To: Design
Subject: Kick-off, six-axis collaborative robot arm with wrist camera

Builders of inspection cells ask us for an arm that carries its own camera, works beside people without a fence, and checks or moves small parts. They buy it alone, bolt it to their own stand and expect a middle price. Plan for 1,000 arms a year.

It must carry 6 kg at the tool face and reach 700 mm. The three axes nearest the base must reach 150°/s and the three wrist axes 200°/s. The first and last must turn at least 240° each way. The tool must return to a point within ±0.1 mm. One fitter lifts the arm onto its stand, so it may weigh 25 kg at most.

Our control box gives 48 V DC, and 12 V at 0.5 A for data and camera; the arm may draw 220 W in typical work. If the 48 V is cut, the arm must stop and hold its load in any pose. Contact with people falls under ISO/TS 15066. The halls are dusty, with splashes: IP54.

The tool face follows ISO 9409-1-50-4-M6. The stand has a 200 mm square plate with four M10 threads on a 148 mm circle and two 6 mm dowels 152 mm apart. The cable arrives at the rear with an M23 hybrid plug, 28 mm across, carrying power, fieldbus and the camera's USB.

The camera needs at least 4 megapixels, its own light, and focus at varying distances. Grippers need 24 V at 1.2 A. Operators teach positions by leading the arm by its wrist. A customer's fitter must be able to change one joint on site with hand tools.

We machine, grind, weld, bend sheet, paint and assemble in house. Suppliers cover castings of every kind, forgings, extrusions, plastic and rubber mouldings, pressings, springs, sintered parts, heat treatment, plating and electronics.

The designer's answer:

## What the longest pose asks

I choose 329 mm from J2 to J3 and 311.5 mm from J3 to J4, with wrist offsets of 106 mm and the tool face 113 mm from J5. With the arm level and the tool looking down, the tool axis lies 640.5 + 106 = 746.5 mm out from J2.

The worst load on J2 comes when the wrist turns the tool face furthest out. That is √(106² + 113²) = 155 mm beyond J4, or 795 mm from J2. The payload then gives 6 × 9.81 × 0.795 = 47 N m. The links beyond J2, estimated at 16.7 kg centred 0.4 m out, add 66 N m, so J2 must hold about 113 N m. J3 needs about 52 N m and J4 about 13.

Repeatability sets the gear. At 795 mm, 0.1 mm is 0.4 arcminute.

## Links beside each other

If both links lie in one plane, the elbow cannot fold far before they meet. I put the upper arm 146 mm beside J1 and bring the forearm back by 130 mm. The tubes then pass with 130 − 58.5 − 43 = 28.5 mm between their flanges, and the forearm runs only 16 mm beside J1's axis. A full fold would still drive the wrist into the shoulder, so J3 is limited to ±155°.

## Two joint sizes

Six tailored joints would be lightest, but would need six sets of tooling for 1,000 arms. One size throughout fails on weight: a large joint is about 2.5 kg heavier than a small one, and three of them in the wrist would add some 50 N m at J2. So J1 to J3 share a large module and J4 to J6 a small one, each made 3,000 times a year.

A planetary gear with one arcminute of play would move the tool by 0.23 mm. I take strain wave reducers, size 25 and size 17. The flexspline is held and the circular spline drives, which gives 101 to 1. The reducer's crossed roller bearing carries the link, so the motor shaft's thin ball bearings carry only the shaft.

The large motor gives 1.8 × 101 = 182 N m before losses, and about 127 at 70% efficiency. I rate the joint at 120 N m, with 200 at peak; the reducer allows 140 on average and 204 at repeated peaks. The small motor's 0.5 N m becomes about 35, rated at 31, against 51 for its reducer. At 3,100 and 3,800 rpm the joints turn at 184 and 226°/s.

## Holding without power

A friction brake needs a spring as strong as its torque demands, and a coil that overcomes that spring all day. I use a pin brake. Four soft springs lift two pins into a four-toothed ratchet on the motor shaft, and a small solenoid pushes them down against 0.65 N. Holding takes 0.076² × 192 = 1.1 W a joint.

A rigid catch at full speed would wreck the gear, so the ratchet is clamped between two friction linings and slips. In the large joint, 2 × 0.4 × 150 N × 17.1 mm gives 2.05 N m; shims set it to 2.0. That is 202 N m at the joint, 1.8 times J2's load. With gear loss it can reach 289 N m, above the reducer's repeated peak but below the 369 it bears momentarily.

The price is some sinking. The motor may turn a quarter turn before a tooth arrives, which is 0.9° at the joint and 12 mm at the tool from J2 alone, before any slip. Buyers must still be asked if they can take that; if not, the ratchet needs more teeth. To free the brake, the motor must first turn the ratchet off the pins.

## Couplings a spanner can reach

Bolts reached from inside a joint would lie behind its boards and cables. I put eight bolts outside, in the gap between flange and housing. The flange has keyholes: it passes over the started bolts, turns 12° and is locked by a key screw. With its dust ring pushed up, the large joint opens 7.3 mm for bolt heads and washers 5.5 mm high. Eight M5 at 9 kN, with friction of 0.15 on a 49.5 mm radius, hold 535 N m, against 289 in a hard stop. A rubber band closes the gap.

## Castings, mouldings and small pieces

Base, housings, arms, elbow and end body are A356, gravity die cast and heat treated. Pressure die casting would not take the sand cores that hollow all but the base, and milling from solid would waste most of the metal. The shapes need draft, blended corners and machined seats. The upper arm's neck, 84 mm outside and 75 inside, sees 289,000 / 21,200 = 14 MPa in a hard stop. Tripled by the groove's corners that is 42 MPa, under the 60 or so that A356-T6 bears in fatigue, so strength does not set its 4.5 mm wall.

Output flanges are turned from 7075. Caps are moulded in PC-ABS and bands in NBR. Brake plates, levers and brackets are laser cut, because their numbers do not call for press tools. The pins run to tens of thousands a year and are cold headed.

## Wires through six axes

Amplifiers in the control box would send eighteen motor wires through J1, plus the encoder lines. I put a drive board and an encoder board in each joint, so only 48 V, fieldbus, USB and the camera's 12 V run on. Slip rings would add wear and trouble the data, and outside hoses would snag. The wires pass loose through a central tube, 17 mm in bore in the large joint and 12.5 in the small, and twist. J1's 270° makes about 1,490° a metre, where its wire should bear 1,710.

## A camera beside the tool

A camera on the tool axis would take the tool's place, and one clamped on outside would expose its cable. I cast a dome into the end body and set a 5-megapixel autofocus camera 74 mm off the axis, with a ring of lamps round its lens. The pod stands 53 mm past the tool face, so a wide tool must clear it. The end body also carries four buttons for teaching and two sockets for the tool.

## Building and changing a joint

Motor, shaft, reducer and flange enter each housing from the output end; brake and boards follow from the cap end. Joints are coupled from the base upward, wired and banded as they are fitted, and capped at the end. The base cover closes last, before the arm goes on its stand. To change a joint, the fitter removes caps and bands, unplugs the wires and parts the couplings. The harnesses from J1 to J2 and in the wrist must be fed through while a coupling is apart.

## Against the brief

- Payload: to be tested. Holding 6 kg at the tool face takes about 113 of J2's 120 N m, on estimated masses; a load centred further out eats into that thin margin. Before release the parts must be weighed and the sum redone; over 120, J2 needs a stronger motor.
- Reach: met, 746 mm against 700, with the tool looking down.
- Speed: met on motor ratings, 184 and 226°/s against 150 and 200, but not beside people, where the cap below rules.
- Travel: met, ±270° at J1 and J6 against ±240°. The controller keeps the limits, as no joint has a hard stop. Wire life is to be tested. The turn that J1 or J6 is on is stored, and must be confirmed if the joint was moved far without power.
- Repeatability: to be tested, once the errors of all six joints are summed.
- Mass: not yet shown. The rating is 22 kg; adding up the links gives about 23 of the 25 allowed, on estimated masses. The same weighing must settle it.
- Supply: built for 48 V, and 0.3 A of the 12 V. The typical 220 W, or 4.6 A, is to be measured.
- Loss of power: each brake holds more than its joint's load: 202 against 113 N m at J2, and 0.44 × 101 = 44 against 13 at J4. Stopping is to be tested; from full speed J2 may run on about 18°.
- Contact: force is estimated from motor current; ISO/TS 15066 limits are to be tested. At 184°/s the outstretched tool moves at 3.21 × 0.795 = 2.6 m/s, and 6 kg alone then carry 20 J, far too much for a blow to a person. So wherever the arm can reach people, a safety-rated speed cap in the controller, not in the model yet, must hold every point of arm, tool and load to 0.25 m/s, at which the 6 kg carry 0.19 J. With the arm outstretched, the camera pod's front edge can stand 640.5 + √(205.5² + 166²) = 905 mm from J2. That leaves J2 0.25 / 0.905 = 0.276 rad/s, or 15.8°/s, and less with a load that stands further out, which lengthens the work cycle; whether that suits the buyers is open. The 28.5 mm between the tubes can trap a hand, where ISO 13854 asks for 100, so the force there must be limited too. Before the arm is released for work without a fence, it must pass those tests with this cap.
- IP54: to be tested. Cap O-rings are squeezed by 23%, and each joint's band presses a running seal on its flange.
- Interfaces: met. The foot is 178 mm across, with bolts on 148 mm and dowels 152 mm apart; the tool face has four M6 on 50 mm, and a 34 mm spot face clears the 28 mm plug.
- Camera: 5 megapixels against 4, autofocus and light are met; picture quality is to be tested.
- Gripper supply: met, 1.5 A against 1.2.
- Teaching by hand: buttons provided; the feel is to be tested.
- Joint change: possible with hand tools; to be tried on site.
- Price: not costed, which has to be done before tooling is ordered.

design.py (build123d, millimetres) builds the pieces and their assembly, and ends with product, the parts list, where each made piece names the folder of its shop programs. Its other words: bodies: what moves as one, the first standing still; joins: how the copies of a body hold; joints: a tree, each at 0 in the pose drawn; stops: copies that meet at the end of a range; couples: gears, screws, belts and cables; followers: pushed along until they touch; springs: their two ends; order: each copy with the way it comes from, and how far; show: about six seconds of the product at work; stands: false if it is held, hung or bolted down; mounted: what a wall, door or bench holds; part_of: the larger machine; yearly: how many are made in a year; spec: the ratings, loads, sizes and flows of such a product; drives: what moves each axis; tools: tool points with their payload; harnesses: wires and cables with their ends, holds and runs, cut to length. Part 1 of 3:

FILE: design.py
"""Six-axis collaborative arm with a wrist camera: 700 mm reach, 6 kg payload, 22 kg."""
import functools
import math
from collections import defaultdict

from build123d import *


# ================================================================ sizes
SHOULDER_HEIGHT = 145  # foot to J2
SHOULDER_OFFSET = 146  # J1 to the upper arm's centre line
UPPER_ARM = 329  # J2 to J3
ELBOW_OFFSET = 130  # upper arm to forearm, back inward
FOREARM = 311.5  # J3 to J4
WRIST = 106  # forearm to J5, and J4 to J6
TOOL = 113  # J5 to the tool face
POSE = (9, 14, 76, 0, -89, 0)
TRAVEL = (270, 180, 155, 180, 180, 270)
RATIO = 100


# A joint module's origin is where its axis (z, toward the cap) meets its branch's axis (x).
class Large:
    """J1 to J3, round a strain wave reducer of size 25."""
    name = "Large"
    rated, peak, speed = 120, 200, 180  # N m, N m, degrees a second
    end_r, belly_r = 58.5, 59.7  # skin: at both couplings, and at z = 0
    mouth_z, top_z = -62.5, 78
    seam_z = (0, 35, 63)  # the cap's edge at the back, in the middle and over the branch
    collar_z = (21, 46, 67)  # upper edge of the cap's collar
    face_x, lip_h, spigot_r = 65, 4, 56.5  # coupling: its face, and the lip that centres a flange
    out_z, flange_t = face_x - SHOULDER_OFFSET, 10
    bolt, bolt_len, bolt_r, keyhole_d = 5, 20, 49.5, 12
    washer_d, washer_t = 11.5, 2  # hardened, captive on each coupling bolt: 9 kN of preload press the keyhole's edges with 146 MPa
    key, key_len = 3, 8
    dust_r, throat_r, neck_r = 57, 43.5, 42  # dust ring's seat; bore behind a face; an arm's neck
    gear_r, gear_bolt_r, gear_bolt, gear_bolt_len = 55, 51, 4, 35  # reducer, fixed side
    spline_r, spline_t, spline_bolt_r, spline_bolt_len, pad_r = 42.5, 10, 38.5, 30, 43.4  # reducer, output side, and its pad on the flange
    teeth_r, brim_z, plate_z, shoulder_z = 32, -38.5, -35.5, -31.5
    bearing_d, bearing_od, seal_od, rear_bearing_z = 35, 47, 42, -40.5  # 6807
    shaft_room, shaft_bore, cam_d, tail_d, tail_flats = 28, 25, 38, 30, 28
    clip_t, clip_groove_d = 1.5, 28.6  # DIN 471
    tube_d, tube_bore, hub_z = 22, 17, -84
    tube_bearing_d, tube_bearing_od = 20, 27  # 6704
    retainer_d, plate_hub_r, preload_newtons = 48.6, 27, 100  # rear bearing's ring groove and hub; front bearing's wave spring
    stator_d, stator_bore, stack_z, stack_h, winding_h = 85, 56, -25, 18, 5.5
    room_r, room_x = 55.5, 41  # the hollows under the cap and in the branch
    rebate_x, rebate_r = -0.7, 57.4  # takes the cap's lip; its axis is the slanted rim's
    post_r, post_angles, cap_post, deck_turn = 50.5, (45, 135, 225, 315), 35, 0  # posts and brake stand turned by deck_turn
    disc_r, ring_r, lever_y, pivot_x, bridge_w = 33, 34.5, 28.5, -43, 16  # brake
    # The ratchet is shimmed to slip at 2.0 N m, within 0.1; the spring's force is that for linings of friction 0.4. At the joint this is 202 N m without
    # the gear's loss, 1.8 times what the level, loaded arm asks, and 289 with it, under the 369 that the reducer bears in an emergency stop.
    clutch_r, friction_newtons, friction_free, wave_t = 19, 150, 7.3, 0.45
    code_r, sensor_r, board_r, notch_x, notch_w = 24, 18.5, 54.5, 41, 16  # encoder rings and boards
    # Sockets on the drive board, those of the cable tube's side first
    power_sockets, bus_sockets, motor_socket, brake_socket = ((16, -19), (34, -17)), ((10, 17), (32, 13)), (-17.5, -42.5), (17, 33)
    ports, thermistor_socket = "AB", (2, -32)  # of the fieldbus, at the two bus sockets
    tabs = (27, 13)  # heights of the tie bracket; the first adds to the length of wire that twists
    tails = ((56, 54, 52), (40, 40, 38))  # free wire from each tie to the power, bus and camera plugs
    motor_leads, through_amps = (82, "AWG16 PTFE", 11), 12


class Small:
    """J4 to J6, round a strain wave reducer of size 17."""
    name = "Small"
    rated, peak, speed = 31, 54, 225
    end_r, belly_r = 43, 44.6
    mouth_z, top_z = -46, 60
    seam_z = (0, 26, 47)
    collar_z = (14, 33, 50)
    face_x, lip_h, spigot_r = 48, 2.5, 41.5
    out_z, flange_t = face_x - WRIST, 5
    bolt, bolt_len, bolt_r, keyhole_d = 3, 12, 36.5, 7.5
    washer_d, washer_t = 7, 0.8  # 3.3 kN of preload press the keyhole's edges with 150 MPa
    key, key_len = 2, 6
    dust_r, throat_r, neck_r = 41.5, 31, 30
    gear_r, gear_bolt_r, gear_bolt, gear_bolt_len = 40, 37, 3, 30
    spline_r, spline_t, spline_bolt_r, spline_bolt_len, pad_r = 30, 6.5, 27, 20, 31.5
    teeth_r, brim_z, plate_z, shoulder_z = 22, -28, -25.5, -22.5
    bearing_d, bearing_od, seal_od, rear_bearing_z = 25, 37, 32, -31.5  # 6805
    shaft_room, shaft_bore, cam_d, tail_d, tail_flats = 21.4, 18, 27, 22, 20.6
    clip_t, clip_groove_d = 1.2, 21  # DIN 471
    tube_d, tube_bore, hub_z = 16, 12.5, -63.5
    tube_bearing_d, tube_bearing_od = 15, 21  # 6702
    retainer_d, plate_hub_r, preload_newtons = 38.4, 20.8, 60
    stator_d, stator_bore, stack_z, stack_h, winding_h = 65, 41, -16.5, 12, 4.5
    room_r, room_x = 40.5, 23
    rebate_x, rebate_r = -0.5, 42.5
    post_r, post_angles, cap_post, deck_turn = 35.5, (0, 120, 240), 20, 16
    disc_r, ring_r, lever_y, pivot_x, bridge_w = 27.5, 30, 23.5, -26.5, 9
    clutch_r, friction_newtons, friction_free, wave_t = 14, 44, 7, 0.25  # shimmed to slip at 0.44 N m: 45 N m at the joint, 64 with the gear's loss
    code_r, sensor_r, board_r, notch_x, notch_w = 19, 13.5, 39.5, 28, 11
    power_sockets, bus_sockets, motor_socket, brake_socket = ((10, -15), (23, -14)), ((5, 15.5), (23, 11.5)), (-19.2, -24.8), (7, 30)
    ports, thermistor_socket = "BA", (-4, -27)
    tabs = (13, 13)
    tails = ((30, 33, 33), (31, 32, 33))
    motor_leads, through_amps = (78, "AWG20 PTFE", 3.6), 5


TAPER = math.tan(math.radians(1.2))  # of the barrel toward the cap
CAP_WALL, COLLAR_STEP, CROWN_H, CROWN_W, RECESS_W, SEAM_GAP = 3, 1, 5, 7, 7.5, 0.4
DISH_DEEP, DISH_SLOPE, DISH_INSET = 0.8, 0.8, 4.5  # the sunk disc in a cap's face, which ends so far inside its screws
CORD, GLAND, BOSS_T, SEAL_WASHER = 1.5, 1.15, 2, 0.5  # a cap's O-ring, the radial room that it has, and the screw seats
REBATE_W, REBATE_H, REBATE_ROUND, PILOT_H, PILOT_PLAY, LIP_H = 3, 6.5, 0.6, 1.5, 0.1, 4.8  # the cap's lip in the rim, measured down from the seam
GROOVE_H, BEAD_PLAY = 2.3, 0.2  # the O-ring's groove under the pilot
BOLT_ANGLES = [quarter + a for quarter in (0, 90, 180, 270) for a in (30, 60)]
KEYHOLE_TURN = 12  # a flange goes over the started screws and turns home by this
GEAR_BOLTS, SPLINE_BOLTS = 12, 16
BEARING_W, SEAL_W, PRELOAD_GAP, RETAINER_T, RETAINER_W = 7, 4, 1, 1, 2.3
TUBE_BEARING_Z, TUBE_BEARING_W, TUBE_FLAT = -1.5, 4, 0.2
DUST_T, DUST_LAP, BAND_T, BAND_GRIP = 1.2, 2, 1.5, 0.3
LAND_W, LAND_H, BAND_SQUEEZE = 1.1, 0.3, 0.5  # the dust ring's sealing land, and how much wider than its seat a band is moulded
FLANGE_LEDGE, BAND_LEDGE = 0.8, 0.5  # what carries a band at either side of an arm's spanner groove
LEAD_IN, FIT, PRESS = 0.5, 0.02, 0.01  # chamfer; clearance and interference on the radius
SPIGOT_PLAY, DUST_SPRING, LIP_GRIP = 0.05, 0.2, 0.35  # on the radius: a coupling's play, and how far dust rings and seal lips press

# Heights under the cap, alike in both modules
DECK_Z, SHEET, PLATE, DISC_T = 4, 1.2, 2, 3  # housing's deck; ring plate; sliding plate and lever; brake disc
DISC_Z, RING_TOP = DECK_Z - DISC_T, DECK_Z + SHEET
SLIDER_Z, BRAKE_STROKE = 6.4, 2.5
CLUTCH_Z, SHIMS_T, THRUST_T, LINING_T, FRICTION_H, RATCHET_T = 4.6, 0.8, 0.8, 0.8, 3.5, 1.5  # from the shaft's shoulder: shims, washer, spring, washer, lining, ratchet, lining, washer, circlip
FRICTION_Z, WAVE_TURNS = CLUTCH_Z + SHIMS_T + THRUST_T, 3
RATCHET_Z = FRICTION_Z + FRICTION_H + THRUST_T + LINING_T
CLIP_Z = RATCHET_Z + RATCHET_T + LINING_T + THRUST_T
GUIDE_D, GUIDE_PLAY, GUIDE_LEN = 4, 0.2, SLIDER_Z + PLATE + BRAKE_STROKE - DISC_Z
PIN_D, PIN_LEN, PIN_HEAD = 4, 4.1, 0.8  # freed, the catch pins stand 0.8 under the ratchet
PIVOT_D, PIVOT_PLAY, PIVOT_LEN = 2, 0.1, 4.5
SPRING_D, SPRING_WIRE, SPRING_COILS, SPRING_LEN, SPRING_FREE = 5.2, 0.2, 4, SLIDER_Z - DECK_Z, 8.3  # four give 0.38 N caught and 0.65 N freed
PIVOT_Z, LEVER_TOP, EAR_W, MAST_W, MAST_SLOT = 11, 18, 5, 12, 4
SOLENOID_Z, SOLENOID_H, SOLENOID_OUT, SOLENOID_AXIS = 23, 20, 6, 6.3  # frame's foot and height; axis beyond the lever's arm and before the mast
SOLENOID_SCREW_Z, COIL_R = (SOLENOID_Z + 5, SOLENOID_Z + 15), 4.3
BOARD_T, LOW_POST, MID_POST = 1.6, 17, 8
ENCODER_Z = RING_TOP + LOW_POST
DRIVE_Z = ENCODER_Z + BOARD_T + MID_POST
DRIVE_TOP = DRIVE_Z + BOARD_T
SENSOR_H, AIR_GAP = 0.9, 0.5
SHAFT_TOP = ENCODER_Z - SENSOR_H - AIR_GAP
MOTOR_HUB_Z, MOTOR_SCREW_Z = SHAFT_TOP - 4.5, SHAFT_TOP - 2.8
OUTPUT_RING_Z = ENCODER_Z + BOARD_T + SENSOR_H + AIR_GAP
TUBE_TOP, SET_SCREW_Z, SET_SCREW_LEN, SET_SCREW_ANGLE = 30, OUTPUT_RING_Z + 3.5, 3, 205
TIE_X, TIE_W, TIE_T, TIE_DROP = 4, 7, 2, 4  # tie bracket: its inner tab stands this far from the axis, and a tie lies so far under a tab's top
STACKER_PINS = 14  # in each of the two rows between a joint's boards
# The large module's heat bridge: its upright and foot, its top under the transistors, and the gap pad on that
SINK_T, SINK_X, SINK_W, SINK_Y, SINK_TOE = 2, -17, 22, -35, -46.5
SINK_TOP_W, SINK_TOP_Y, SINK_SCREWS = 30, (-30, -15), ((-21.5, -42.5), (-12.5, -42.5))
GAP_PAD, PAD_GAP = 2.5, 1.8  # as bought and as squeezed: by 13 to 43% over the stack's scatter of 0.37
SINK_TOP = DRIVE_Z - PAD_GAP

BASE_R, BASE_RIM, BASE_WALL = 89, 4.5, 5
BASE_BOLT_R, BASE_DOWEL_X, POCKET_W, POCKET_Z, BASE_BLEND = 74, 76, 32, 10, 2
DOWEL_D, DOWEL_DEEP = 6, 8
DOWEL_BOSS_LEAN = 6  # the dowels' bosses run up into the ring under the coupling, which feeds them as the casting freezes
INLET_Y, INLET_Z, INLET_D, INLET_DEEP = 73.5, 22.5, 20, 8  # flat and thread of the arm's connector
INLET_ROOM = 34  # spot face through the ledge, for a socket wrench on the connector's hexagon and for the M23 plug of 28
BASE_ROOF, EARTH_X, LUG_T = 48, -53.5, 0.8  # the ring under the coupling carries the base board and the earth lug
BASE_BOARD_R, BASE_BOARD_X, BASE_POST_R, BASE_POST_ANGLES = 55, 7, 51, (-72, 0, 72)
MOUTH_R, DOWEL_BOSS_W, COVER_BOSS_W, COVER_SCREW_R, COVER_SCREW_ANGLE = 81, 19, 9, 75, 17  # the foot's mouth; a screw stands on each side of each bolt
COVER_LEDGE, COVER_WEB, COVER_CORNER, COVER_PLAY, COVER_FOAM, COVER_SEAT_Z = 3.5, 2.2, 4.5, 0.3, 3, 5.5  # the cover lies sunk in the foot, with its screws' heads
SPACER_D, SPACER_H = 6, 2
ELBOW_X, ELBOW_Z, ELBOW_WALL = 65, ELBOW_OFFSET + Large.out_z, 4.5  # the bend's two faces
UPPER_ARM_LEN, UPPER_ARM_R, UPPER_ARM_WAIST = UPPER_ARM - 2 * Large.face_x, 57.8, 43.5
FOREARM_LEN, FOREARM_R, FOREARM_WAIST = FOREARM - ELBOW_X - Small.face_x, 42.7, 34
ARM_WALL, CAST_R = 4.5, 3

# End module, in J6's heights; x points to the camera
END_R, END_Z, STATUS_Z, TOOL_PLATE_Z = 42.5, -96, -100.5, -108
TOOL_SEAT_R, TOOL_SEAT_Z, TOOL_SCREW_R, TOOL_SCREW_Z = 39, -94.5, 35.5, -103.8
TOOL_DOWEL_D, TOOL_DOWEL_LEN, TOOL_DOWEL_ANGLE = 3, 10, 35  # clocks the tool flange and takes its torque
TOOL_SLOT_LEN, TOOL_SLOT_W, TOOL_SLOT_DEEP = 3.6, TOOL_DOWEL_D + FIT, 5.5  # the spigot centres the flange, so the dowel slides into a radial slot
LIGHT_WINDOW_W, LIGHT_SILL_Z = 34, -100
TOOL_BOSS_D, TOOL_PCD, TOOL_RECESS_D = 63, 50, 31.5  # ISO 9409-1-50-4-M6
END_BOARD_R, END_BOARD_Z, END_BOARD_SCREW_R, END_BOARD_ANGLES = 30, STATUS_Z + SPACER_H, 26, (67, 157, 293)
END_PAD_X, END_PAD_Y = (-3, 15), (1, 19)  # a gap pad leads the heat of the board's 24 V supply into the tool flange
BUTTON_Z, BUTTON_R, BUTTON_ANGLES, BUTTON_THREAD, BUTTON_DEEP = -72, 41, (90, 225, 270), 10, 11
EYE_R, EYE_ANGLE, EYE_Z = 27, 150, -76  # a cast eye for the cable tie
POD_X, POD_BACK, POD_SEAM, POD_NOSE, POD_FRONT = 74, -49, -100, -158, -166
SOCKETS, SOCKET_THREAD, SOCKET_DEEP, SOCKET_FRONT = ((-63, -30), (-84, -33.5)), 8, 7, 3.5  # z, and y of the seat
BUTTON_SEAT_D, SOCKET_SEAT_D, SOCKET_CAP_H = 13, 14, 7.5
PANEL_W, PANEL_RISE, NECK_W, NECK_Z, NECK_CLEAR = 22, 0.7, 46, -62, 0.3
# Rows of the camera pod: z, height along x, width along y, fullness
DOME_ROWS = ((POD_SEAM, 61, 68, 3.2), (-90, 61, 68, 3.2), (-80, 60, 67.5, 3.1), (-71, 56, 65, 2.9), (-63, 49, 59, 2.7), (-56, 39, 50, 2.5), (-51.5, 28, 38, 2.3), (POD_BACK, 16, 22, 2.2))
DOME_ROOM_ROWS = ((POD_SEAM - 8, 53, 60, 3.2), (-94, 53, 60, 3.2), (-81, 52, 59, 3.1), (-72, 47.5, 56, 2.9), (-65, 41, 51, 2.7), (-59, 32, 42, 2.5), (-55, 20, 28, 2.3))
SHELL_ROWS = (DOME_ROWS[0], (POD_NOSE, 55, 62, 3.4))
BEZEL_ROWS = (SHELL_ROWS[-1], (-164, 54, 61, 3.4), (POD_FRONT, 51, 58, 3.4))
PILLAR_R = 4  # of the dome's corner pillars, round the camera bracket's screws
SHELL_WALL, BRACKET_T, CAMERA_POST, CAMERA_W, LENS_D = 2, 2, 51, 29, 18
STATUS_FOAM, STATUS_GAP, SHELL_FOAM, SHELL_GAP, GASKET_W = 1, 0.7, 1.5, 1, 3.2  # foam gaskets, as cut and as squeezed
LIGHT_R, GLASS_R, GLASS_Z = 23, 20, -164.5

PITCH = {2: 0.4, 3: 0.5, 4: 0.7, 5: 0.8, 6: 1}
CLEAR = {2: 2.4, 3: 3.4, 4: 4.5, 5: 5.5, 10: 11}
CAP_HEAD = {2: 3.8, 3: 5.5, 4: 7, 10: 16}  # ISO 4762
WASHER = {2: 0.3, 10: 2}  # ISO 7089

# ================================================================ helpers
UP = (Align.CENTER, Align.CENTER, Align.MIN)
DOWN = (Align.CENTER, Align.CENTER, Align.MAX)
CUT = Mode.SUBTRACT


def polar(r, angle):
    return r * math.cos(math.radians(angle)), r * math.sin(math.radians(angle))


def circle_of(r, count, start=0):
    return [polar(r, start + 360 * k / count) for k in range(count)]


def corners(x, y, middle=0):
    return [(middle + a * x, b * y) for a, b in ((1, 1), (-1, 1), (-1, -1), (1, -1))]


def outline(points, plane=Plane.XZ):
    """A face through corners (u, v); (u, v, "arc") is the middle of an arc between its neighbours."""
    spots = [plane.from_local_coords(p[:2]) for p in points]
    edges = []
    for k, point in enumerate(points):
        if len(point) == 3:
            edges.append(Edge.make_three_point_arc(spots[k - 1], spots[k], spots[(k + 1) % len(points)]))
        elif len(points[k - 1]) == 2:
            edges.append(Edge.make_line(spots[k - 1], spots[k]))
    return Face(Wire(edges))


def lathe(points, mode=Mode.ADD, plane=Plane.XY, rounded=()):
    """Revolves a half section (r, z) about the plane's z; the corners in rounded get a casting's fillet."""
    section = outline(points)
    if rounded:
        section = section.fillet_2d(CAST_R, [section.vertices().sort_by_distance((r, 0, z))[0] for r, z in rounded])
    revolve(plane * section, Axis(plane.origin, plane.z_dir), mode=mode)


def ring(inner, outer, z0, z1, mode=Mode.ADD, plane=Plane.XY):
    lathe([(inner, z0), (outer, z0), (outer, z1), (inner, z1)], mode, plane)


def bosses(spots, d, z0, z1, plane=Plane.XY, mode=Mode.ADD):
    with Locations(*[plane.location * Pos(x, y, min(z0, z1)) for x, y in spots]):
        Cylinder(d / 2, abs(z1 - z0), align=UP, mode=mode)


def cones(spots, d0, d1, z0, z1, mode=Mode.ADD):
    """Drafted bosses or holes, from z0 up to z1."""
    with Locations(*[(x, y, z0) for x, y in spots]):
        Cone(d0 / 2, d1 / 2, z1 - z0, align=UP, mode=mode)


def holes(spots, d, z0, z1, plane=Plane.XY):
    bosses(spots, d, z0, z1, plane, CUT)


def thread_depths(d, screw_in):
    """Depths of thread and pilot hole for a screw that goes so far in."""
    return screw_in + 2 * PITCH[d], screw_in + 4 * PITCH[d]


def tapped(spots, d, screw_in, plane):
    """Blind threads that go down from the plane."""
    thread, pilot = thread_depths(d, screw_in)
    holes(spots, d, 0, -thread, plane)
    holes(spots, d - PITCH[d], 0, -pilot, plane)


def block(x0, x1, y0, y1, z0, z1, mode=Mode.ADD, plane=Plane.XY):
    with Locations(plane.location * Pos(x0, y0, z0)):
        Box(x1 - x0, y1 - y0, z1 - z0, align=Align.MIN, mode=mode)


def looking_down(z):
    return Plane((0, 0, z), x_dir=(1, 0, 0), z_dir=(0, 0, -1))


def radial(r, angle, z):
    """A plane on a barrel, looking outward."""
    return Plane((*polar(r, angle), z), x_dir=(0, 0, 1), z_dir=(*polar(1, angle), 0))


def scoop(r, angle, z0, w0, z1, w1, lean=0):
    """A drafted pocket, round about a point at radius r and open to the outside. Its top lies further in by lean."""
    rims = [outline([(r + 30, w / 2), (x, w / 2), (x - w / 2, 0, "arc"), (x, -w / 2), (r + 30, -w / 2)], Plane.XY.offset(z)).outer_wire() for x, z, w in ((r, z0, w0), (r - lean, z1, w1))]
    return Solid.make_loft(rims, ruled=True).rotate(Axis.Z, angle)


def bent_leg(u, side, v, top, t=SHEET):
    """Section of a leg bent from thin sheet with an inner radius of one thickness. The flat's outer face is at v;
    the leg's outer face is at u, on that side of the flat, and it ends at top."""
    way, c = math.copysign(1, top - v), math.sqrt(0.5)
    cu, cv = u - side * 2 * t, v + way * 2 * t
    return [(cu, v), (cu + side * 2 * t * c, cv - way * 2 * t * c, "arc"), (u, cv), (u, top), (u - side * t, top),
            (u - side * t, cv), (cu + side * t * c, cv - way * t * c, "arc"), (cu, v + way * t)]


def leg_along_x(section, x, width):
    extrude(outline(section, Plane.YZ.offset(x)), width / 2, both=True)


# ================================================================ outer shapes
def barrel_r(j, z):
    """Radius of a module's barrel: a cone toward the cap, which curves in toward the output."""
    sag = j.belly_r - TAPER * j.mouth_z - j.end_r
    return j.belly_r - TAPER * z - sag * (min(z, 0) / j.mouth_z) ** 2


@functools.cache
def slant_arc(j, heights):
    """Centre (x, z) and radius of a slanted edge, seen from the side."""
    arc = Edge.make_three_point_arc(*[(x * j.belly_r, 0, z) for x, z in zip((-1, 0, 1), heights)])
    return arc.arc_center.X, arc.arc_center.Z, arc.radius


def slant_z(j, heights, x):
    cx, cz, r = slant_arc(j, heights)
    return cz + math.sqrt(r * r - (x - cx) ** 2)


def above(j, heights, lift=0):
    """All that lies above a slanted edge."""
    far = j.belly_r + 15
    back, middle, front = [(x, slant_z(j, heights, x) + lift) for x in (-far, 0, far)]
    return Solid.extrude(outline([back, (*middle, "arc"), front, (far, 2 * j.top_z), (-far, 2 * j.top_z)], Plane.XZ.offset(far)), (0, 2 * far, 0))


def branch(j):
    """The side branch: round at its lip, it flares until it runs out in the barrel."""
    lip = j.face_x + j.lip_h

    def on_barrel(y, z, sunk=0):
        r = barrel_r(j, z)
        return Vector(math.sqrt(r * r - y * y) * (1 - sunk / r), y * (1 - sunk / r), z)

    def flare(angle, t):
        c, s = polar(1, angle)
        n, reach = (2.5, j.seam_z[2] - 2) if c > 0 else (3.2, -j.mouth_z - 1)
        spread = (abs(s / (j.belly_r - 0.3)) ** n + abs(c / reach) ** n) ** (-1 / n)
        start, crease, end = Vector(lip, j.end_r * s, j.end_r * c), on_barrel(j.end_r * s, j.end_r * c), on_barrel(spread * s, spread * c, 0.12)
        return start * (1 - t) ** 2 + crease * 2 * t * (1 - t) + end * t * t

    angles = range(0, 360, 10)
    rows = [[flare(a, k / 5) for a in angles] for k in range(6)] + [[Vector(-20, *polar(10, 90 - a)) for a in angles]]
    *hoops, root = [Wire(Edge.make_spline(row, periodic=True, parameters=list(range(len(row) + 1)))) for row in rows]
    return Solid(Shell([Face(hoops[0]), *Shell.make_loft(hoops).faces(), *Shell.make_loft([hoops[-1], root], ruled=True).faces(), Face(root)])).fix()


@functools.cache
def tee(j):
    """Barrel and branch as one solid."""
    with BuildPart() as body:
        with BuildSketch(Plane.XZ.rotated((0, 0, 180))):
            with BuildLine():
                Bezier((j.end_r, j.mouth_z), (j.belly_r - TAPER * j.mouth_z / 2, j.mouth_z / 2), (j.belly_r, 0))
                Polyline((j.belly_r, 0), (barrel_r(j, j.top_z), j.top_z), (0, j.top_z), (0, j.mouth_z), (j.end_r, j.mouth_z))
            make_face()
        revolve(axis=Axis.Z)
        add(branch(j))
    return body.part


def pod_rim(row, grow=0):
    """A section of the camera pod; a fullness of 2 is an ellipse."""
    (z, high, wide, n), spots = row, []
    for c, s in circle_of(1, 24, 180):
        r = (abs(c) ** n + abs(s) ** n) ** (-1 / n)
        spots.append(Vector(POD_X + r * c * (high / 2 + grow), r * s * (wide / 2 + grow), z))
    return Wire(Edge.make_spline(spots, periodic=True, parameters=list(range(len(spots) + 1))))


def pod(rows, grow=0, ruled=False):
    return Solid.make_loft([pod_rim(row, grow) for row in rows], ruled)


@functools.cache
def bend(wall=0):
    """A quarter bend that narrows from the large coupling (on +z) to the small one (on +x)."""
    top, front = ELBOW_Z + Large.lip_h, ELBOW_X + Small.lip_h
    big, small, pull = Large.end_r - wall, Small.end_r - wall, 0.6

    def flank(k):  # control points of the inner (1) and the outer (-1) curve
        corner = Vector(k * big, 0, k * small)
        start, end = Vector(k * big, 0, top), Vector(front, 0, k * small)
        return [start, start + (corner - start) * pull, end + (corner - end) * pull, end]

    halves = [Face.make_bezier_surface([[a, a + (0, 2 * side * r, 0), b + (0, 2 * side * r, 0), b] for a, b, r in zip(flank(1), flank(-1), (big, big, small, small))],
                                       [[1, 1 / 3, 1 / 3, 1]] * 4) for side in (1, -1)]
    rims = [Wire([half.edges().sort_by(axis)[-1] for half in halves]) for axis in (Axis.Z, Axis.X)]
    return Solid(Shell([*halves, *map(Face, rims)])).fix()


# ================================================================ couplings
# A coupling's plane lies on its face: z looks from the seat toward the flange, x toward the key.
def branch_plane(j):
    return Plane((j.face_x, 0, 0), x_dir=(0, 1, 0), z_dir=(1, 0, 0))


def far_end(length):
    return Plane((0, 0, length), x_dir=(-1, 0, 0), z_dir=(0, 0, -1))


BASE_SEAT = Plane((0, 0, SHOULDER_HEIGHT + Large.out_z), x_dir=(0, 1, 0), z_dir=(0, 0, 1))
ELBOW_SEAT = Plane((0, 0, ELBOW_Z), x_dir=(-1, 0, 0), z_dir=(0, 0, 1))
FOREARM_SEAT = Plane((ELBOW_X, 0, 0), x_dir=(0, -1, 0), z_dir=(1, 0, 0))
END_SEAT = Plane((0, 0, Small.out_z), x_dir=(-1, 0, 0), z_dir=(0, 0, 1))


def bolt_spots(j, turn=0):
    return [polar(j.bolt_r, a + turn) for a in BOLT_ANGLES]


def gear_spots(j):
    return circle_of(j.gear_bolt_r, GEAR_BOLTS, 15)


def spline_spots(j):
    return circle_of(j.spline_bolt_r, SPLINE_BOLTS, 180 / SPLINE_BOLTS)


def post_spots(j):
    return [polar(j.post_r, a + j.deck_turn) for a in j.post_angles]


def lug_spots(j):
    """The posts, as the brake sees them."""
    return [polar(j.post_r, a) for a in j.post_angles]


def key_width(j):
    return CAP_HEAD[j.key] + 0.1


def key_plane(j):
    """Seat of the key screw, whose head lies half in the flange and half in the lip."""
    return radial(j.end_r - j.key - 0.2, 0, j.lip_h)


def band_gap(j):
    """Between the dust ring's foot and the housing's mouth."""
    return j.mouth_z - j.out_z - j.flange_t - DUST_T


def dust_recess(j):
    """Depth of the dust ring's seat, into which it slides while the coupling bolts are tightened."""
    return DUST_LAP + band_gap(j)


def coupling_seat(j, plane):
    """Centring recess, eight threads and the key's notch."""
    lathe([(0, 0), (j.spigot_r, 0), (j.spigot_r, j.lip_h - 0.3), (j.spigot_r + 0.8, j.lip_h + 0.5), (0, j.lip_h + 0.5)], CUT, plane)
    tapped(bolt_spots(j), j.bolt, j.bolt_len - j.flange_t, plane)
    block(j.spigot_r - 1, j.end_r + 2, -key_width(j) / 2, key_width(j) / 2, j.lip_h - key_width(j) / 2, j.lip_h + 1, CUT, plane)


def flange_rim(j):
    """Half section of a flange's spigot, from its face up to its rim."""
    r = j.spigot_r - SPIGOT_PLAY
    return [(r - LEAD_IN, 0), (r, LEAD_IN), (r, j.lip_h + 0.2), (j.end_r, j.lip_h + 0.2)]


def coupling_flange(j, plane):
    """Eight keyholes and the key screw's seat."""
    half = CLEAR[j.bolt] / 2
    for a in BOLT_ANGLES:
        inner, outer = [[polar(r, a + KEYHOLE_TURN * k / 2) for k in range(3)] for r in (j.bolt_r - half, j.bolt_r + half)]
        tip = Vector(polar(j.bolt_r, a)) + Vector(polar(half, a - 90))
        slot = outline([inner[0], (tip.X, tip.Y, "arc"), outer[0], (*outer[1], "arc"), outer[2], inner[2], (*inner[1], "arc")], plane)
        extrude(slot, j.flange_t, dir=plane.z_dir, mode=CUT)
    holes(bolt_spots(j, KEYHOLE_TURN), j.keyhole_d, 0, j.flange_t, plane)
    seat = Plane(plane.location * key_plane(j).location)
    holes([(0, 0)], key_width(j), 0, 5, seat)
    tapped([(0, 0)], j.key, j.key_len, seat)


# ================================================================ joint module: housing and cap
def stack_top(j):
    return j.stack_z + j.stack_h


def web_z(j):
    return stack_top(j) + j.winding_h + 1


def lead_spot(j):
    """Where the motor's leads come up through the deck."""
    return polar(j.stator_d / 2 - 3.2, 270 + j.deck_turn)


def gear_screw_in(j):
    return j.gear_bolt_len - (j.shoulder_z - spline_top(j) - 1)


@functools.cache
def branch_room(j):
    """The cored hollow of the branch, which opens over the deck into the room under the cap."""
    motor_wall = j.stator_d / 2 + 3.5
    with BuildPart() as room:
        bosses([(0, 0)], 2 * j.throat_r, j.room_x, j.face_x + 25, Plane.YZ)
        lathe([(0, j.mouth_z), (j.gear_r + 3, j.mouth_z), (j.gear_r + 3, j.shoulder_z), (j.gear_r + 1, j.shoulder_z + 3), (j.gear_r + 1, j.shoulder_z + 13),
               (motor_wall, j.shoulder_z + 18), (motor_wall, DECK_Z - 4), (motor_wall - 6, DECK_Z + 4), (0, DECK_Z + 4)], CUT)
        holes(post_spots(j), 8, DECK_Z - 10, DECK_Z)  # leaves a boss under a post that stands there
    return room.part


def rim_ring(j, inner, outer, low, high, draft=0):
    """A ring that follows the seam: so far inside the rebate's wall, and between these heights over the seam.
    With draft it is cut from a cone, whose axis is shifted to make up for the seam's slant."""
    back, middle, front = [slant_z(j, j.seam_z, j.rebate_x + k * j.rebate_r) + (low + high) / 2 for k in (-1, 0, 1)]
    level, foot, top = (back + 2 * middle + front) / 4, -2 * REBATE_H, j.top_z
    section = outline([(j.rebate_r - inside + draft * (z - level), z) for inside, z in ((inner, foot), (outer, foot), (outer, top), (inner, top))])
    return (Pos(j.rebate_x - draft * (front - back) / 2, 0, 0) * Solid.revolve(section, 360, Axis.Z) & above(j, j.seam_z, low)) - above(j, j.seam_z, high)


def rebate(j):
    """With the round that a ball cutter leaves at the foot of its wall."""
    groove = rim_ring(j, REBATE_W, 0, -REBATE_H, 1).solid()
    return groove.fillet(REBATE_W / 2, groove.faces().sort_by(lambda face: face.bounding_box().max.Z)[0].outer_wire().edges())


def on_rebate_mouth(j, spot):
    return abs(math.hypot(spot.X - j.rebate_x, spot.Y) - j.rebate_r) + abs(spot.Z - slant_z(j, j.seam_z, spot.X)) < 0.01


def sink_screws(j):
    return SINK_SCREWS if j is Large else ()


def housing(j):
    bore, seat = j.stator_d / 2 + 0.025, j.mouth_z + dust_recess(j)  # the stator is bonded in 0.05 of play
    with BuildPart() as part:
        add(tee(j))
        add(above(j, j.seam_z), mode=CUT)
        lathe([(0, j.mouth_z), (j.dust_r + 0.3, j.mouth_z), (j.dust_r, j.mouth_z + 0.3), (j.dust_r, seat), (j.gear_r + LEAD_IN, seat), (j.gear_r, seat + LEAD_IN), (j.gear_r, j.shoulder_z),
               (bore + LEAD_IN, j.shoulder_z), (bore, j.shoulder_z + LEAD_IN), (bore, stack_top(j)), (bore - 1, stack_top(j)), (bore - 1, web_z(j)),
               (j.disc_r + 0.15, web_z(j)), (j.disc_r + 0.15, DECK_Z), (j.room_r, DECK_Z), (j.room_r, j.top_z), (0, j.top_z)], CUT)
        add(rebate(j), mode=CUT)
        fillet([edge for edge in part.edges() if on_rebate_mouth(j, edge @ 0.5)], REBATE_ROUND)  # leads the O-ring in
        add(branch_room(j), mode=CUT)
        coupling_seat(j, branch_plane(j))
        tapped(gear_spots(j), j.gear_bolt, gear_screw_in(j), looking_down(j.shoulder_z))
        tapped([*post_spots(j), *sink_screws(j)], 3, 6 - SHEET, Plane.XY.offset(DECK_Z))
        holes([lead_spot(j)], 8, web_z(j) - 1, DECK_Z)
    return part.part


def cap_boss_z(j):
    return DRIVE_TOP + j.cap_post


def cone_ring(j, inner, outer):
    """What lies between two cones that run so far inside the barrel."""
    r0, r1 = j.belly_r + 5 * TAPER, barrel_r(j, j.top_z)
    return Solid.revolve(outline([(r0 - inner, -5), (r0 - outer, -5), (r1 - outer, j.top_z), (r1 - inner, j.top_z)]), 360, Axis.Z)


def cap_dome(j, wall):
    """Half section of skirt, rounded rim and sunk disc, so far under the skin."""
    shoulder, top, dish = j.top_z - CROWN_H, j.top_z - wall, j.post_r - DISH_INSET
    r = barrel_r(j, shoulder) - COLLAR_STEP
    return [(0, -REBATE_H), (j.belly_r + REBATE_H * TAPER - COLLAR_STEP - wall, -REBATE_H), (r - wall, shoulder), (r - 2.5 - 0.6 * wall, j.top_z - 1.5 - 0.8 * wall, "arc"), (r - CROWN_W, top),
            (dish, top), (dish - DISH_SLOPE, top - DISH_DEEP), (0, top - DISH_DEEP)]


@functools.cache
def cap_outside(j):
    with BuildPart() as part:
        lathe(cap_dome(j, 0))
        add(cone_ring(j, 2 * COLLAR_STEP, 0) - above(j, j.collar_z))
        add([scoop(j.post_r, a + j.deck_turn, cap_boss_z(j) + BOSS_T, RECESS_W, j.top_z + 1, RECESS_W + 0.6) for a in j.post_angles], mode=CUT)
        holes(post_spots(j), CLEAR[3], cap_boss_z(j), j.top_z)
    return part.part


@functools.cache
def cap_inside(j):
    with BuildPart() as part:
        lathe(cap_dome(j, CAP_WALL))
        add([scoop(j.post_r, a + j.deck_turn, cap_boss_z(j), RECESS_W + 3.6, j.top_z + 1, RECESS_W + 4.2) for a in j.post_angles], mode=CUT)
    return part.part


@functools.cache
def cap_lip(j):
    """A pilot that centres the cap in the housing's rim and takes knocks, the O-ring's groove, and a bead that keeps the ring on the slant."""
    pilot, floor, bead = [rim_ring(j, REBATE_W, *sizes, TAPER) for sizes in ((PILOT_PLAY, -PILOT_H, SEAM_GAP + 0.5), (GLAND, 0.5 - LIP_H, 0), (BEAD_PLAY, -LIP_H, -PILOT_H - GROOVE_H))]
    lead_in = bead.faces().sort_by(SortBy.AREA)[-2:].sort_by(lambda face: face.bounding_box().max.Z)[0].outer_wire().edges()
    return pilot + floor + bead.solid().chamfer(LEAD_IN, None, lead_in)


def cap(j):
    with BuildPart() as part:
        add(cap_outside(j))
        add(above(j, j.seam_z, SEAM_GAP), mode=Mode.INTERSECT)
        add(cap_lip(j))
        add(cap_inside(j), mode=CUT)
    return part.part


def cap_o_ring(j):
    """In the groove of the cap's lip."""
    squeeze, middle = (CORD - GLAND) / 2, -PILOT_H - GROOVE_H / 2
    with BuildPart() as part:
        add(rim_ring(j, GLAND + squeeze, -squeeze, middle - 0.65, middle + 0.65))
    return part.part


def band(j):
    """As moulded, of 40 Shore A. Stretched over its seat it lies flush, and is squeezed between two shoulders with some 80 N."""
    with BuildPart() as part:
        ring(j.dust_r - BAND_GRIP, j.dust_r + BAND_T, -BAND_SQUEEZE / 2, band_gap(j) + BAND_SQUEEZE / 2)
        fillet(part.edges().filter_by(GeomType.CIRCLE).group_by(SortBy.RADIUS)[-1], 0.4)
    return part.part


def dust_bore(j):
    return [(j.dust_r + DUST_SPRING - DUST_T, dust_recess(j)), (j.dust_r + DUST_SPRING + 0.1 - DUST_T, LAND_H - DUST_T),
            (j.end_r - LAND_W - 0.1, LAND_H - DUST_T), (j.end_r - LAND_W, -DUST_T)]


def dust_ring(j):
    """A sleeve that grips in the housing's mouth and carries the band, which presses the land of its foot on the anodised flange: the joint's running seal.
    It goes in before the flange, and with the band off it slides up and bares the coupling bolts."""
    outer, top = j.dust_r + DUST_SPRING, dust_recess(j)
    with BuildPart() as part:
        lathe([(j.end_r, -DUST_T), (j.end_r, 0), (outer + 0.1, 0), (outer, top - 0.3), (outer - 0.3, top), *dust_bore(j)])
    return part.part


# ================================================================ joint module: drive
def spline_z(j):
    return j.out_z + j.flange_t + 1


def spline_top(j):
    return spline_z(j) + j.spline_t


def front_bearing_z(j):
    return spline_z(j) + 0.5 - BEARING_W


def cam_top(j):
    return spline_top(j) + 1.5


def flange_outside(j):
    """Half section of the output flange's outer side, from the hub to the rim."""
    hub = j.bearing_od / 2 + 2.5
    return [(j.tube_d / 2 + 4, j.hub_z), (hub, (j.hub_z + j.out_z) / 2 - 0.5), (hub, j.out_z), *[(r, j.out_z + z) for r, z in flange_rim(j)]]


def flange_bore(j):
    """Its inner side: the circular spline's pilot, the bearing's seat and the cable tube's seat."""
    pilot, seat, tube, floor = j.spline_r + FIT, j.bearing_od / 2 + FIT / 2, j.tube_d / 2 - 0.5, front_bearing_z(j) - PRELOAD_GAP
    return [(pilot + 0.3, spline_z(j) + 1.5), (pilot, spline_z(j) + 1.2), (pilot, spline_z(j)), (seat + LEAD_IN, spline_z(j)), (seat, spline_z(j) - LEAD_IN),
            (seat, floor), (tube + 0.2, floor), (tube, floor - 0.2), (tube, j.hub_z)]


def output_flange(j):
    top = j.out_z + j.flange_t
    with BuildPart() as part:
        lathe([*flange_outside(j), (j.end_r, top), (j.pad_r, top), (j.pad_r, spline_z(j) + 1.5), *flange_bore(j)])
        holes(spline_spots(j), CLEAR[j.gear_bolt], j.out_z, spline_z(j))
        coupling_flange(j, Plane.XY.offset(j.out_z))
    return part.part


def plate_top(j):
    return j.rear_bearing_z + BEARING_W + 0.5 + SEAL_W


def plate_foot(j):
    return j.rear_bearing_z - RETAINER_T - 1.6


def plate_outside(j):
    hub, rim = j.plate_hub_r, j.gear_r - 2 * FIT
    return [(hub - LEAD_IN, plate_foot(j)), (hub, plate_foot(j) + LEAD_IN), (hub, j.plate_z), (rim - LEAD_IN, j.plate_z), (rim, j.plate_z + LEAD_IN)]


def plate_back(j):
    hub, rim = j.bearing_od / 2 + 1.5, j.gear_r - 2 * FIT
    return [(hub - LEAD_IN, plate_top(j)), (hub, plate_top(j) - LEAD_IN), (hub, j.shoulder_z), (rim - LEAD_IN, j.shoulder_z), (rim, j.shoulder_z - LEAD_IN)]


def plate_bore(j):
    """The rear bearing slides in, and stands between the step and a retaining ring."""
    seat, seal, step = j.bearing_od / 2 + 0.005, j.seal_od / 2, j.rear_bearing_z + BEARING_W
    return [(seat + LEAD_IN, plate_foot(j)), (seat, plate_foot(j) + LEAD_IN), (seat, step), (seal + 0.3, step), (seal, step + 0.5), (seal, plate_top(j))]


def retainer_groove(j):
    return j.retainer_d / 2, j.rear_bearing_z - RETAINER_T - 0.05, j.rear_bearing_z


def bearing_plate(j):
    with BuildPart() as part:
        lathe([*plate_outside(j), *plate_back(j)[::-1], *plate_bore(j)[::-1]])
        ring(0, *retainer_groove(j), CUT)
        holes(gear_spots(j), CLEAR[j.gear_bolt], j.plate_z, j.shoulder_z)
    return part.part


def shaft_front(j):
    """From the output end: bearing seat, wave generator's press seat, collar."""
    seat, cam, z = j.bearing_d / 2 + 0.005, j.cam_d / 2 + 2 * PRESS, front_bearing_z(j)
    return [(seat - LEAD_IN, z), (seat, z + LEAD_IN), (seat, z + BEARING_W), (cam - 0.3, z + BEARING_W), (cam, z + BEARING_W + LEAD_IN), (cam, cam_top(j)), (j.cam_d / 2 + 0.8, cam_top(j))]


def shaft_rear(j):
    """From the cap end: tail for encoder ring and slip clutch, rotor's seat, seal land and bearing seat, collar."""
    tail, rotor, seat = j.tail_d / 2 - FIT, j.bearing_d / 2 - 0.5 - FIT, j.bearing_d / 2 + 0.005
    return [(tail - 0.3, SHAFT_TOP), (tail, SHAFT_TOP - 0.3), (tail, CLUTCH_Z), (rotor, CLUTCH_Z), (rotor, j.stack_z - 1), (seat - 0.2, j.stack_z - 1),
            (seat, j.stack_z - 1.8), (seat, j.rear_bearing_z), (j.cam_d / 2 + 0.8, j.rear_bearing_z)]


def shaft_inside(j):
    """From the output end: room for the cable tube, and the seat and shoulder of its bearing."""
    room, seat, top = j.shaft_room / 2, j.tube_bearing_od / 2 - 0.005, TUBE_BEARING_Z + TUBE_BEARING_W
    return [(room, front_bearing_z(j)), (room, TUBE_BEARING_Z - 1), (seat, TUBE_BEARING_Z), (seat, top), (j.shaft_bore / 2, top)]


def clip_groove(j):
    return j.clip_groove_d / 2, CLIP_Z - 0.1, CLIP_Z + j.clip_t


def rotor_shaft(j):
    r, low, high = clip_groove(j)
    with BuildPart() as part:
        lathe([*shaft_front(j), *shaft_rear(j)[::-1], (j.shaft_bore / 2, SHAFT_TOP), *shaft_inside(j)[::-1]])
        ring(r, j.tail_d, low, high, CUT)  # DIN 471 groove
        for turn in (0, 180):  # flats that drive the thrust washers and the encoder ring
            block(j.tail_flats / 2, j.tail_d, -j.tail_d, j.tail_d, CLUTCH_Z, SHAFT_TOP, CUT, Plane.XY.rotated((0, 0, turn)))
    return part.part


def tube_foot(j):
    r, floor = j.tube_d / 2 - 0.5 + 3 * PRESS, front_bearing_z(j) - PRELOAD_GAP  # goes into the warmed flange
    return [(r - 0.2, j.hub_z), (r, j.hub_z + LEAD_IN), (r, floor), (j.tube_d / 2, floor)]


def tube_head(j):
    """It slides through its bearing in the rotor shaft, and carries the output's encoder ring."""
    r, step = j.tube_bearing_d / 2 - 0.005, TUBE_BEARING_Z - 1
    return [(r - 0.3, TUBE_TOP), (r, TUBE_TOP - LEAD_IN), (r, step), (j.tube_d / 2, step)]


def cable_tube(j):
    bore = j.tube_bore / 2
    with BuildPart() as part:
        lathe([*tube_foot(j), *tube_head(j)[::-1], (bore + 0.3, TUBE_TOP), (bore, TUBE_TOP - 0.3), (bore, j.hub_z + 0.3), (bore + 0.3, j.hub_z)])
        block(j.tube_bearing_d / 2 - TUBE_FLAT, j.tube_d, -5, 5, SET_SCREW_Z - 2, TUBE_TOP, CUT)  # flat for the encoder ring's set screw
    return part.part


def eased_ring(inner, outer, z0, z1, edge=0.3):
    lathe([(inner + edge, z0), (outer - edge, z0), (outer, z0 + edge), (outer, z1 - edge), (outer - edge, z1), (inner + edge, z1), (inner, z1 - edge), (inner, z0 + edge)])


def circular_spline(j):
    with BuildPart() as part:
        eased_ring(j.teeth_r, j.spline_r, spline_z(j), spline_top(j), 0.4)
        holes(spline_spots(j), CLEAR[j.gear_bolt], spline_z(j), spline_top(j))
    return part.part

def roller_inner_ring(j):
    with BuildPart() as part:
        ring(j.teeth_r + 1, j.spline_r + 1, spline_top(j), j.brim_z - 0.5)
        holes(spline_spots(j), j.gear_bolt, spline_top(j), j.out_z + j.spline_bolt_len + 1.5)
    return part.part


def roller_outer_ring(j):
    with BuildPart() as part:
        eased_ring(j.spline_r + 1.05, j.gear_r - FIT, spline_top(j) + 1, j.brim_z)
        ring(0, j.spline_r + 3.5, spline_top(j), spline_top(j) + 4, CUT)
        holes(gear_spots(j), CLEAR[j.gear_bolt], spline_top(j), j.brim_z)
    return part.part


def lip_seal(inner, outer, z0, z1):
    with BuildPart() as part:
        lathe([(outer, z0), (outer, z1), (inner + 0.6, z1), (inner - LIP_GRIP, z0 + 1), (inner - LIP_GRIP, z0 + 0.5), (inner + 0.7, z0 + 0.5), (inner + 1.2, z1 - 1), (outer - 0.9, z1 - 1), (outer - 0.9, z0)])
    return part.part


def reducer_seal(j):
    return lip_seal(j.spline_r + 1, j.spline_r + 3.5, spline_top(j) + 1, spline_top(j) + 4)


def shaft_seal(j):
    return lip_seal(j.bearing_d / 2, j.seal_od / 2, plate_top(j) - SEAL_W, plate_top(j))


def flexspline(j):
    out, brim, web = j.teeth_r - 0.1, j.spline_r + 2, j.plate_z - 0.6
    with BuildPart() as part:
        lathe([(out, spline_z(j) + 0.5), (out, web - 2), (out + 0.44, web - 0.94, "arc"), (out + 1.5, web - 0.5), (brim, web - 0.5), (brim, j.brim_z), (j.gear_r - FIT, j.brim_z),
               (j.gear_r - FIT, j.plate_z), (brim, j.plate_z), (brim, web), (out + 1.5, web), (out + 0.09, web - 0.59, "arc"), (out - 0.5, web - 2), (out - 0.5, spline_z(j) + 0.5)])
        holes(gear_spots(j), CLEAR[j.gear_bolt], j.brim_z, j.plate_z)
    return part.part


def wave_generator(j):
    with BuildPart() as part:
        eased_ring(j.cam_d / 2, j.teeth_r - 0.7, spline_z(j) + 1, cam_top(j))
        ring(j.teeth_r - 4.5, j.teeth_r - 1.7, cam_top(j) - 1.5, cam_top(j), CUT)  # gap of its thin bearing
    return part.part


def bearing_inner(bore, od, width):
    with BuildPart() as part:
        eased_ring(bore / 2, bore / 2 + 0.16 * (od - bore), 0, width)
    return part.part


def bearing_outer(bore, od, width):
    with BuildPart() as part:
        eased_ring(bore / 2 + 0.16 * (od - bore) + 0.05, od / 2, 0, width)
        for z in (0, width - 0.4):  # its seals lie below the faces
            ring(0, od / 2 - 0.13 * (od - bore), z, z + 0.4, CUT)
    return part.part


def plain_ring(inner, outer, z0, z1):
    with BuildPart() as part:
        ring(inner, outer, z0, z1)
    return part.part


def wave_spring(j):
    return plain_ring(j.bearing_od / 2 - 3, j.bearing_od / 2 - 0.45, front_bearing_z(j) - PRELOAD_GAP, front_bearing_z(j))


def retaining_ring(j):
    r, low = j.retainer_d / 2, j.rear_bearing_z - RETAINER_T
    with BuildPart() as part:
        ring(r - RETAINER_W, r, low, j.rear_bearing_z)
        block(0, r + 1, -3, 3, low, j.rear_bearing_z, CUT)
    return part.part


def stator_stack(j):
    with BuildPart() as part:
        with BuildSketch(Plane.XY.offset(j.stack_z)):
            Circle(j.stator_d / 2)
            Circle(j.stator_bore / 2, mode=CUT)
            with PolarLocations(j.stator_bore / 2, 18):
                Rectangle(2.4, 1.2, mode=CUT)  # slot mouths
        extrude(amount=j.stack_h)
    return part.part


def windings(j):
    inner, outer = j.stator_bore / 2 + 1.3, j.stator_d / 2 - 2
    with BuildPart() as part:
        for z in (j.stack_z - j.winding_h, stack_top(j)):
            eased_ring(inner, outer, z, z + j.winding_h, 0.5)
        with Locations((0, 0, j.stack_z - j.winding_h), (0, 0, stack_top(j) + j.winding_h)):
            with PolarLocations((inner + outer) / 2, 18):
                Box(outer - inner + 2, 1, j.winding_h, mode=CUT)  # between the coils
    return part.part


def rotor(j):
    outer = j.stator_bore / 2 - 0.6
    with BuildPart() as part:
        with BuildSketch(Plane.XY.offset(j.stack_z - 1)):
            Circle(outer)
            Circle(j.bearing_d / 2 - 0.5, mode=CUT)
            with PolarLocations(outer, 16):
                Rectangle(5, 0.6, mode=CUT)  # between the magnets
        extrude(amount=j.stack_h + 2)
        chamfer(part.edges().filter_by(GeomType.CIRCLE).group_by(SortBy.RADIUS)[0], 0.15)
    return part.part


def motor_screw_plane(j):
    return radial(j.tail_flats / 2 + SET_SCREW_LEN, 0, MOTOR_SCREW_Z)


def motor_code_ring(j):
    """An encoder's magnet ring. A gauge laid on the posts sets its height, and a set screw on the shaft's flat holds it; it comes off for work on the brake."""
    with BuildPart() as part:
        ring(j.tail_d / 2, j.code_r, SHAFT_TOP - 1.5, SHAFT_TOP)
        ring(j.tail_d / 2, j.tail_flats / 2 + SET_SCREW_LEN, MOTOR_HUB_Z, SHAFT_TOP)
        chamfer(part.edges().filter_by(GeomType.CIRCLE).group_by(SortBy.RADIUS)[0], 0.2)
        holes([(0, 0)], 2, -SET_SCREW_LEN, 0.5, motor_screw_plane(j))
    return part.part


def set_screw_plane(j):
    return radial(j.tube_bearing_d / 2 - TUBE_FLAT + SET_SCREW_LEN, 0, SET_SCREW_Z)


def output_code_ring(j):
    """Held on the cable tube's flat by a set screw, so that its gap can be set and the board under it changed."""
    bore = j.tube_bearing_d / 2
    with BuildPart() as part:
        ring(bore, j.code_r, OUTPUT_RING_Z, OUTPUT_RING_Z + 2)
        ring(bore, bore + SET_SCREW_LEN, OUTPUT_RING_Z, SET_SCREW_Z + 2)
        chamfer(part.edges().filter_by(GeomType.CIRCLE).group_by(SortBy.RADIUS)[0], 0.2)
        holes([(0, 0)], 2, -SET_SCREW_LEN - 1, 0.5, set_screw_plane(j))
    return part.part


# ================================================================ joint module: pin brake
def catch_r(j):
    return j.clutch_r + 4.5


def guide_r(j):
    return catch_r(j) + 5.5


def catch_spots(j):
    """Two opposite pins take two teeth at once, so that nothing is pushed sideways."""
    return circle_of(catch_r(j), 2, 90)


def guide_spots(j):
    return circle_of(guide_r(j), 4, 45)


def disc_screw_spots(j):
    return circle_of(guide_r(j), 2)


def ear_y(j):
    return j.lever_y + 0.3 + SHEET


def mast_y(j):
    return j.lever_y + SOLENOID_OUT + SOLENOID_AXIS + SHEET


EAR_TOP, MAST_TOP = PIVOT_Z + EAR_W / 2, SOLENOID_Z + SOLENOID_H - 1
ALONG_Y = Plane(origin=(0, 0, 0), x_dir=(0, 0, 1), z_dir=(0, 1, 0))  # spots on it are (z, x)


def brake_disc(j):
    """Screwed under the ring plate and centred in the housing, it carries the guide pins."""
    with BuildPart() as part:
        ring(j.bearing_d / 2 + 0.5, j.disc_r, DISC_Z, DECK_Z)
        holes(guide_spots(j), GUIDE_D, DISC_Z, DECK_Z)
        holes(disc_screw_spots(j), 3, DISC_Z, DECK_Z)
    return part.part


def sliding_plate_flat(j):
    """A ring with an ear for each guide pin and a tab for each nose of the lever."""
    with BuildSketch() as flat:
        Circle(catch_r(j) + 1.5)
        for angle in (45, 135):
            SlotCenterToCenter(2 * guide_r(j), 2 * GUIDE_D, rotation=angle)
        RectangleRounded(10, 2 * j.lever_y + 1, 2)
        Circle(j.clutch_r + 0.6, mode=CUT)
    return flat.sketch


def sliding_plate(j):
    """Light, so that soft springs lift it in any attitude and the solenoid holds it down on a third of its power."""
    with BuildPart() as part:
        extrude(Pos(0, 0, SLIDER_Z) * sliding_plate_flat(j), PLATE)
        holes(guide_spots(j), GUIDE_D + GUIDE_PLAY, SLIDER_Z, SLIDER_Z + PLATE)
        holes(catch_spots(j), PIN_D, SLIDER_Z, SLIDER_Z + PLATE)
    return part.part


def ring_plate_flat(j):
    """What stays flat of the ring plate: the ring, its lugs, and the roots of ears and mast."""
    with BuildSketch() as flat:
        Circle(j.ring_r)
        for angle in j.post_angles:
            with Locations(Rot(0, 0, angle) * Pos(j.post_r / 2, 0)):
                SlotCenterToCenter(j.post_r, 7.6)
        Rectangle(EAR_W / 2 - j.pivot_x, 2 * (ear_y(j) - 2 * SHEET), align=(Align.MAX, Align.CENTER))
        Rectangle(MAST_W, mast_y(j) - 2 * SHEET, align=(Align.CENTER, Align.MIN))
        Circle(guide_r(j) - 4.5, mode=CUT)
        with Locations(*guide_spots(j)):
            Circle(SPRING_D / 2 + 0.3, mode=CUT)  # these centre the springs
        with Locations((0, -math.hypot(*lead_spot(j)))):
            Circle(4, mode=CUT)  # the motor's leads
    return flat.sketch


def ring_plate(j):
    with BuildPart() as part:
        extrude(Pos(0, 0, DECK_Z) * ring_plate_flat(j), SHEET)
        for side in (1, -1):
            leg_along_x(bent_leg(side * ear_y(j), side, DECK_Z, EAR_TOP), j.pivot_x, EAR_W)
        leg_along_x(bent_leg(mast_y(j), 1, DECK_Z, MAST_TOP), 0, MAST_W)
        holes(lug_spots(j) + disc_screw_spots(j), CLEAR[3], DECK_Z, RING_TOP)
        holes([(PIVOT_Z, j.pivot_x)], PIVOT_D, -j.room_r, j.room_r, ALONG_Y)
        with BuildSketch(ALONG_Y):  # the solenoid is set in these so that, pressed home, it has pushed the sliding plate down by its stroke
            with Locations(*[(z, 0) for z in SOLENOID_SCREW_Z]):
                SlotOverall(MAST_SLOT, CLEAR[2])
        extrude(amount=j.room_r, mode=CUT)
    return part.part


NOSE_R, PAD_OUT = 3, 9  # the lever's noses, and how far its pad reaches beyond the arm


def lever_arm(j):
    """Side view (x, z) of an arm of the lever, below its bend."""
    back, top, low, nose = j.pivot_x - EAR_W / 2, LEVER_TOP - 2 * PLATE - 0.4, PIVOT_Z - 3.3, SLIDER_Z + PLATE
    x, z = polar(NOSE_R, 45)
    return [(back, top), (back, low), (back + EAR_W, low), (-x, nose + NOSE_R - z), (0, nose, "arc"), (NOSE_R, nose + NOSE_R), (NOSE_R, top)]


def brake_lever(j):
    """Its wide bridge is stiff against twisting, so both noses go down together."""
    flat, (back, top) = j.lever_y - 2 * PLATE, lever_arm(j)[0]
    with BuildPart() as part:
        block(back, back + j.bridge_w, -flat, flat, LEVER_TOP - PLATE, LEVER_TOP)
        for side in (1, -1):
            leg_along_x(bent_leg(side * j.lever_y, side, LEVER_TOP, top, PLATE), back + j.bridge_w / 2, j.bridge_w)
            extrude(outline(lever_arm(j), Plane.XZ.offset(side * (j.lever_y - PLATE / 2))), PLATE / 2, both=True)
        leg_along_x(bent_leg(j.lever_y - PLATE, -1, LEVER_TOP, top, PLATE), 0, 2 * NOSE_R)
        block(-NOSE_R, NOSE_R, j.lever_y + PLATE, j.lever_y + PAD_OUT, LEVER_TOP - PLATE, LEVER_TOP)  # the solenoid presses here
        holes([(PIVOT_Z, j.pivot_x)], PIVOT_D + PIVOT_PLAY, -j.room_r, j.room_r, ALONG_Y)
    return part.part


def ratchet(j):
    """It turns with the shaft by friction alone, so the catch pins have only its few grams to stop dead."""
    root, tip = j.clutch_r + 1, catch_r(j) + 2
    with BuildPart() as part:
        with BuildSketch(Plane.XY.offset(RATCHET_Z)):
            Circle(root)
            with PolarLocations(0, 4, 45):
                Polygon((root - 2, -2.5), (tip, -1.5), (tip, 1.5), (root - 2, 2.5), align=None)
            Circle(j.tail_d / 2 + 0.1, mode=CUT)
        extrude(amount=RATCHET_T)
    return part.part


def thrust_washer(j):
    """Keyed on the shaft's flats."""
    with BuildPart() as part:
        Cylinder(j.clutch_r, THRUST_T, align=UP)
        with BuildSketch():
            Circle(j.tail_d / 2 + 0.1)
            Rectangle(j.tail_flats + 0.15, 2 * j.tail_d, mode=Mode.INTERSECT)
        extrude(amount=THRUST_T, mode=CUT)
    return part.part


def brake_lining(j):
    """Of phenolic-bonded friction sheet, 0.35 to 0.45 on ground steel."""
    return plain_ring(j.tail_d / 2 + 0.15, j.clutch_r, 0, LINING_T)


def clutch_shims(j):
    """Picked with a torque wrench on the shaft, once the linings are run in. From none to twice this pack they set the spring's force by a fifth each way.
    Drawn as one ring"""
    return plain_ring(j.tail_d / 2 + 0.05, j.clutch_r, CLUTCH_Z, CLUTCH_Z + SHIMS_T)


def friction_spring(j):
    """A wave spring, crest to crest between two flat ends, with four waves to a turn."""
    inner, outer, low, high = j.tail_d / 2 + 0.4, j.clutch_r - 0.4, FRICTION_Z - 0.1, FRICTION_Z + FRICTION_H + 0.1
    pitch, half = (high - low - 2 * j.wave_t) / WAVE_TURNS, polar(inner, 42)[1]
    with BuildPart() as part:
        ring(inner, outer, low, high)
        for row in range(WAVE_TURNS + 1):  # the gaps between the turns
            z = low + j.wave_t + row * pitch
            over, under = [(0, z + pitch - j.wave_t, "arc")] * (row < WAVE_TURNS), [(0, z - pitch + j.wave_t, "arc")] * (row > 0)
            for a in (0, 90):
                extrude(outline([(-half, z), *over, (half, z), *under], Plane.XZ.rotated((0, 0, a + 45 * row))), outer + 1, both=True, mode=CUT)
    return part.part
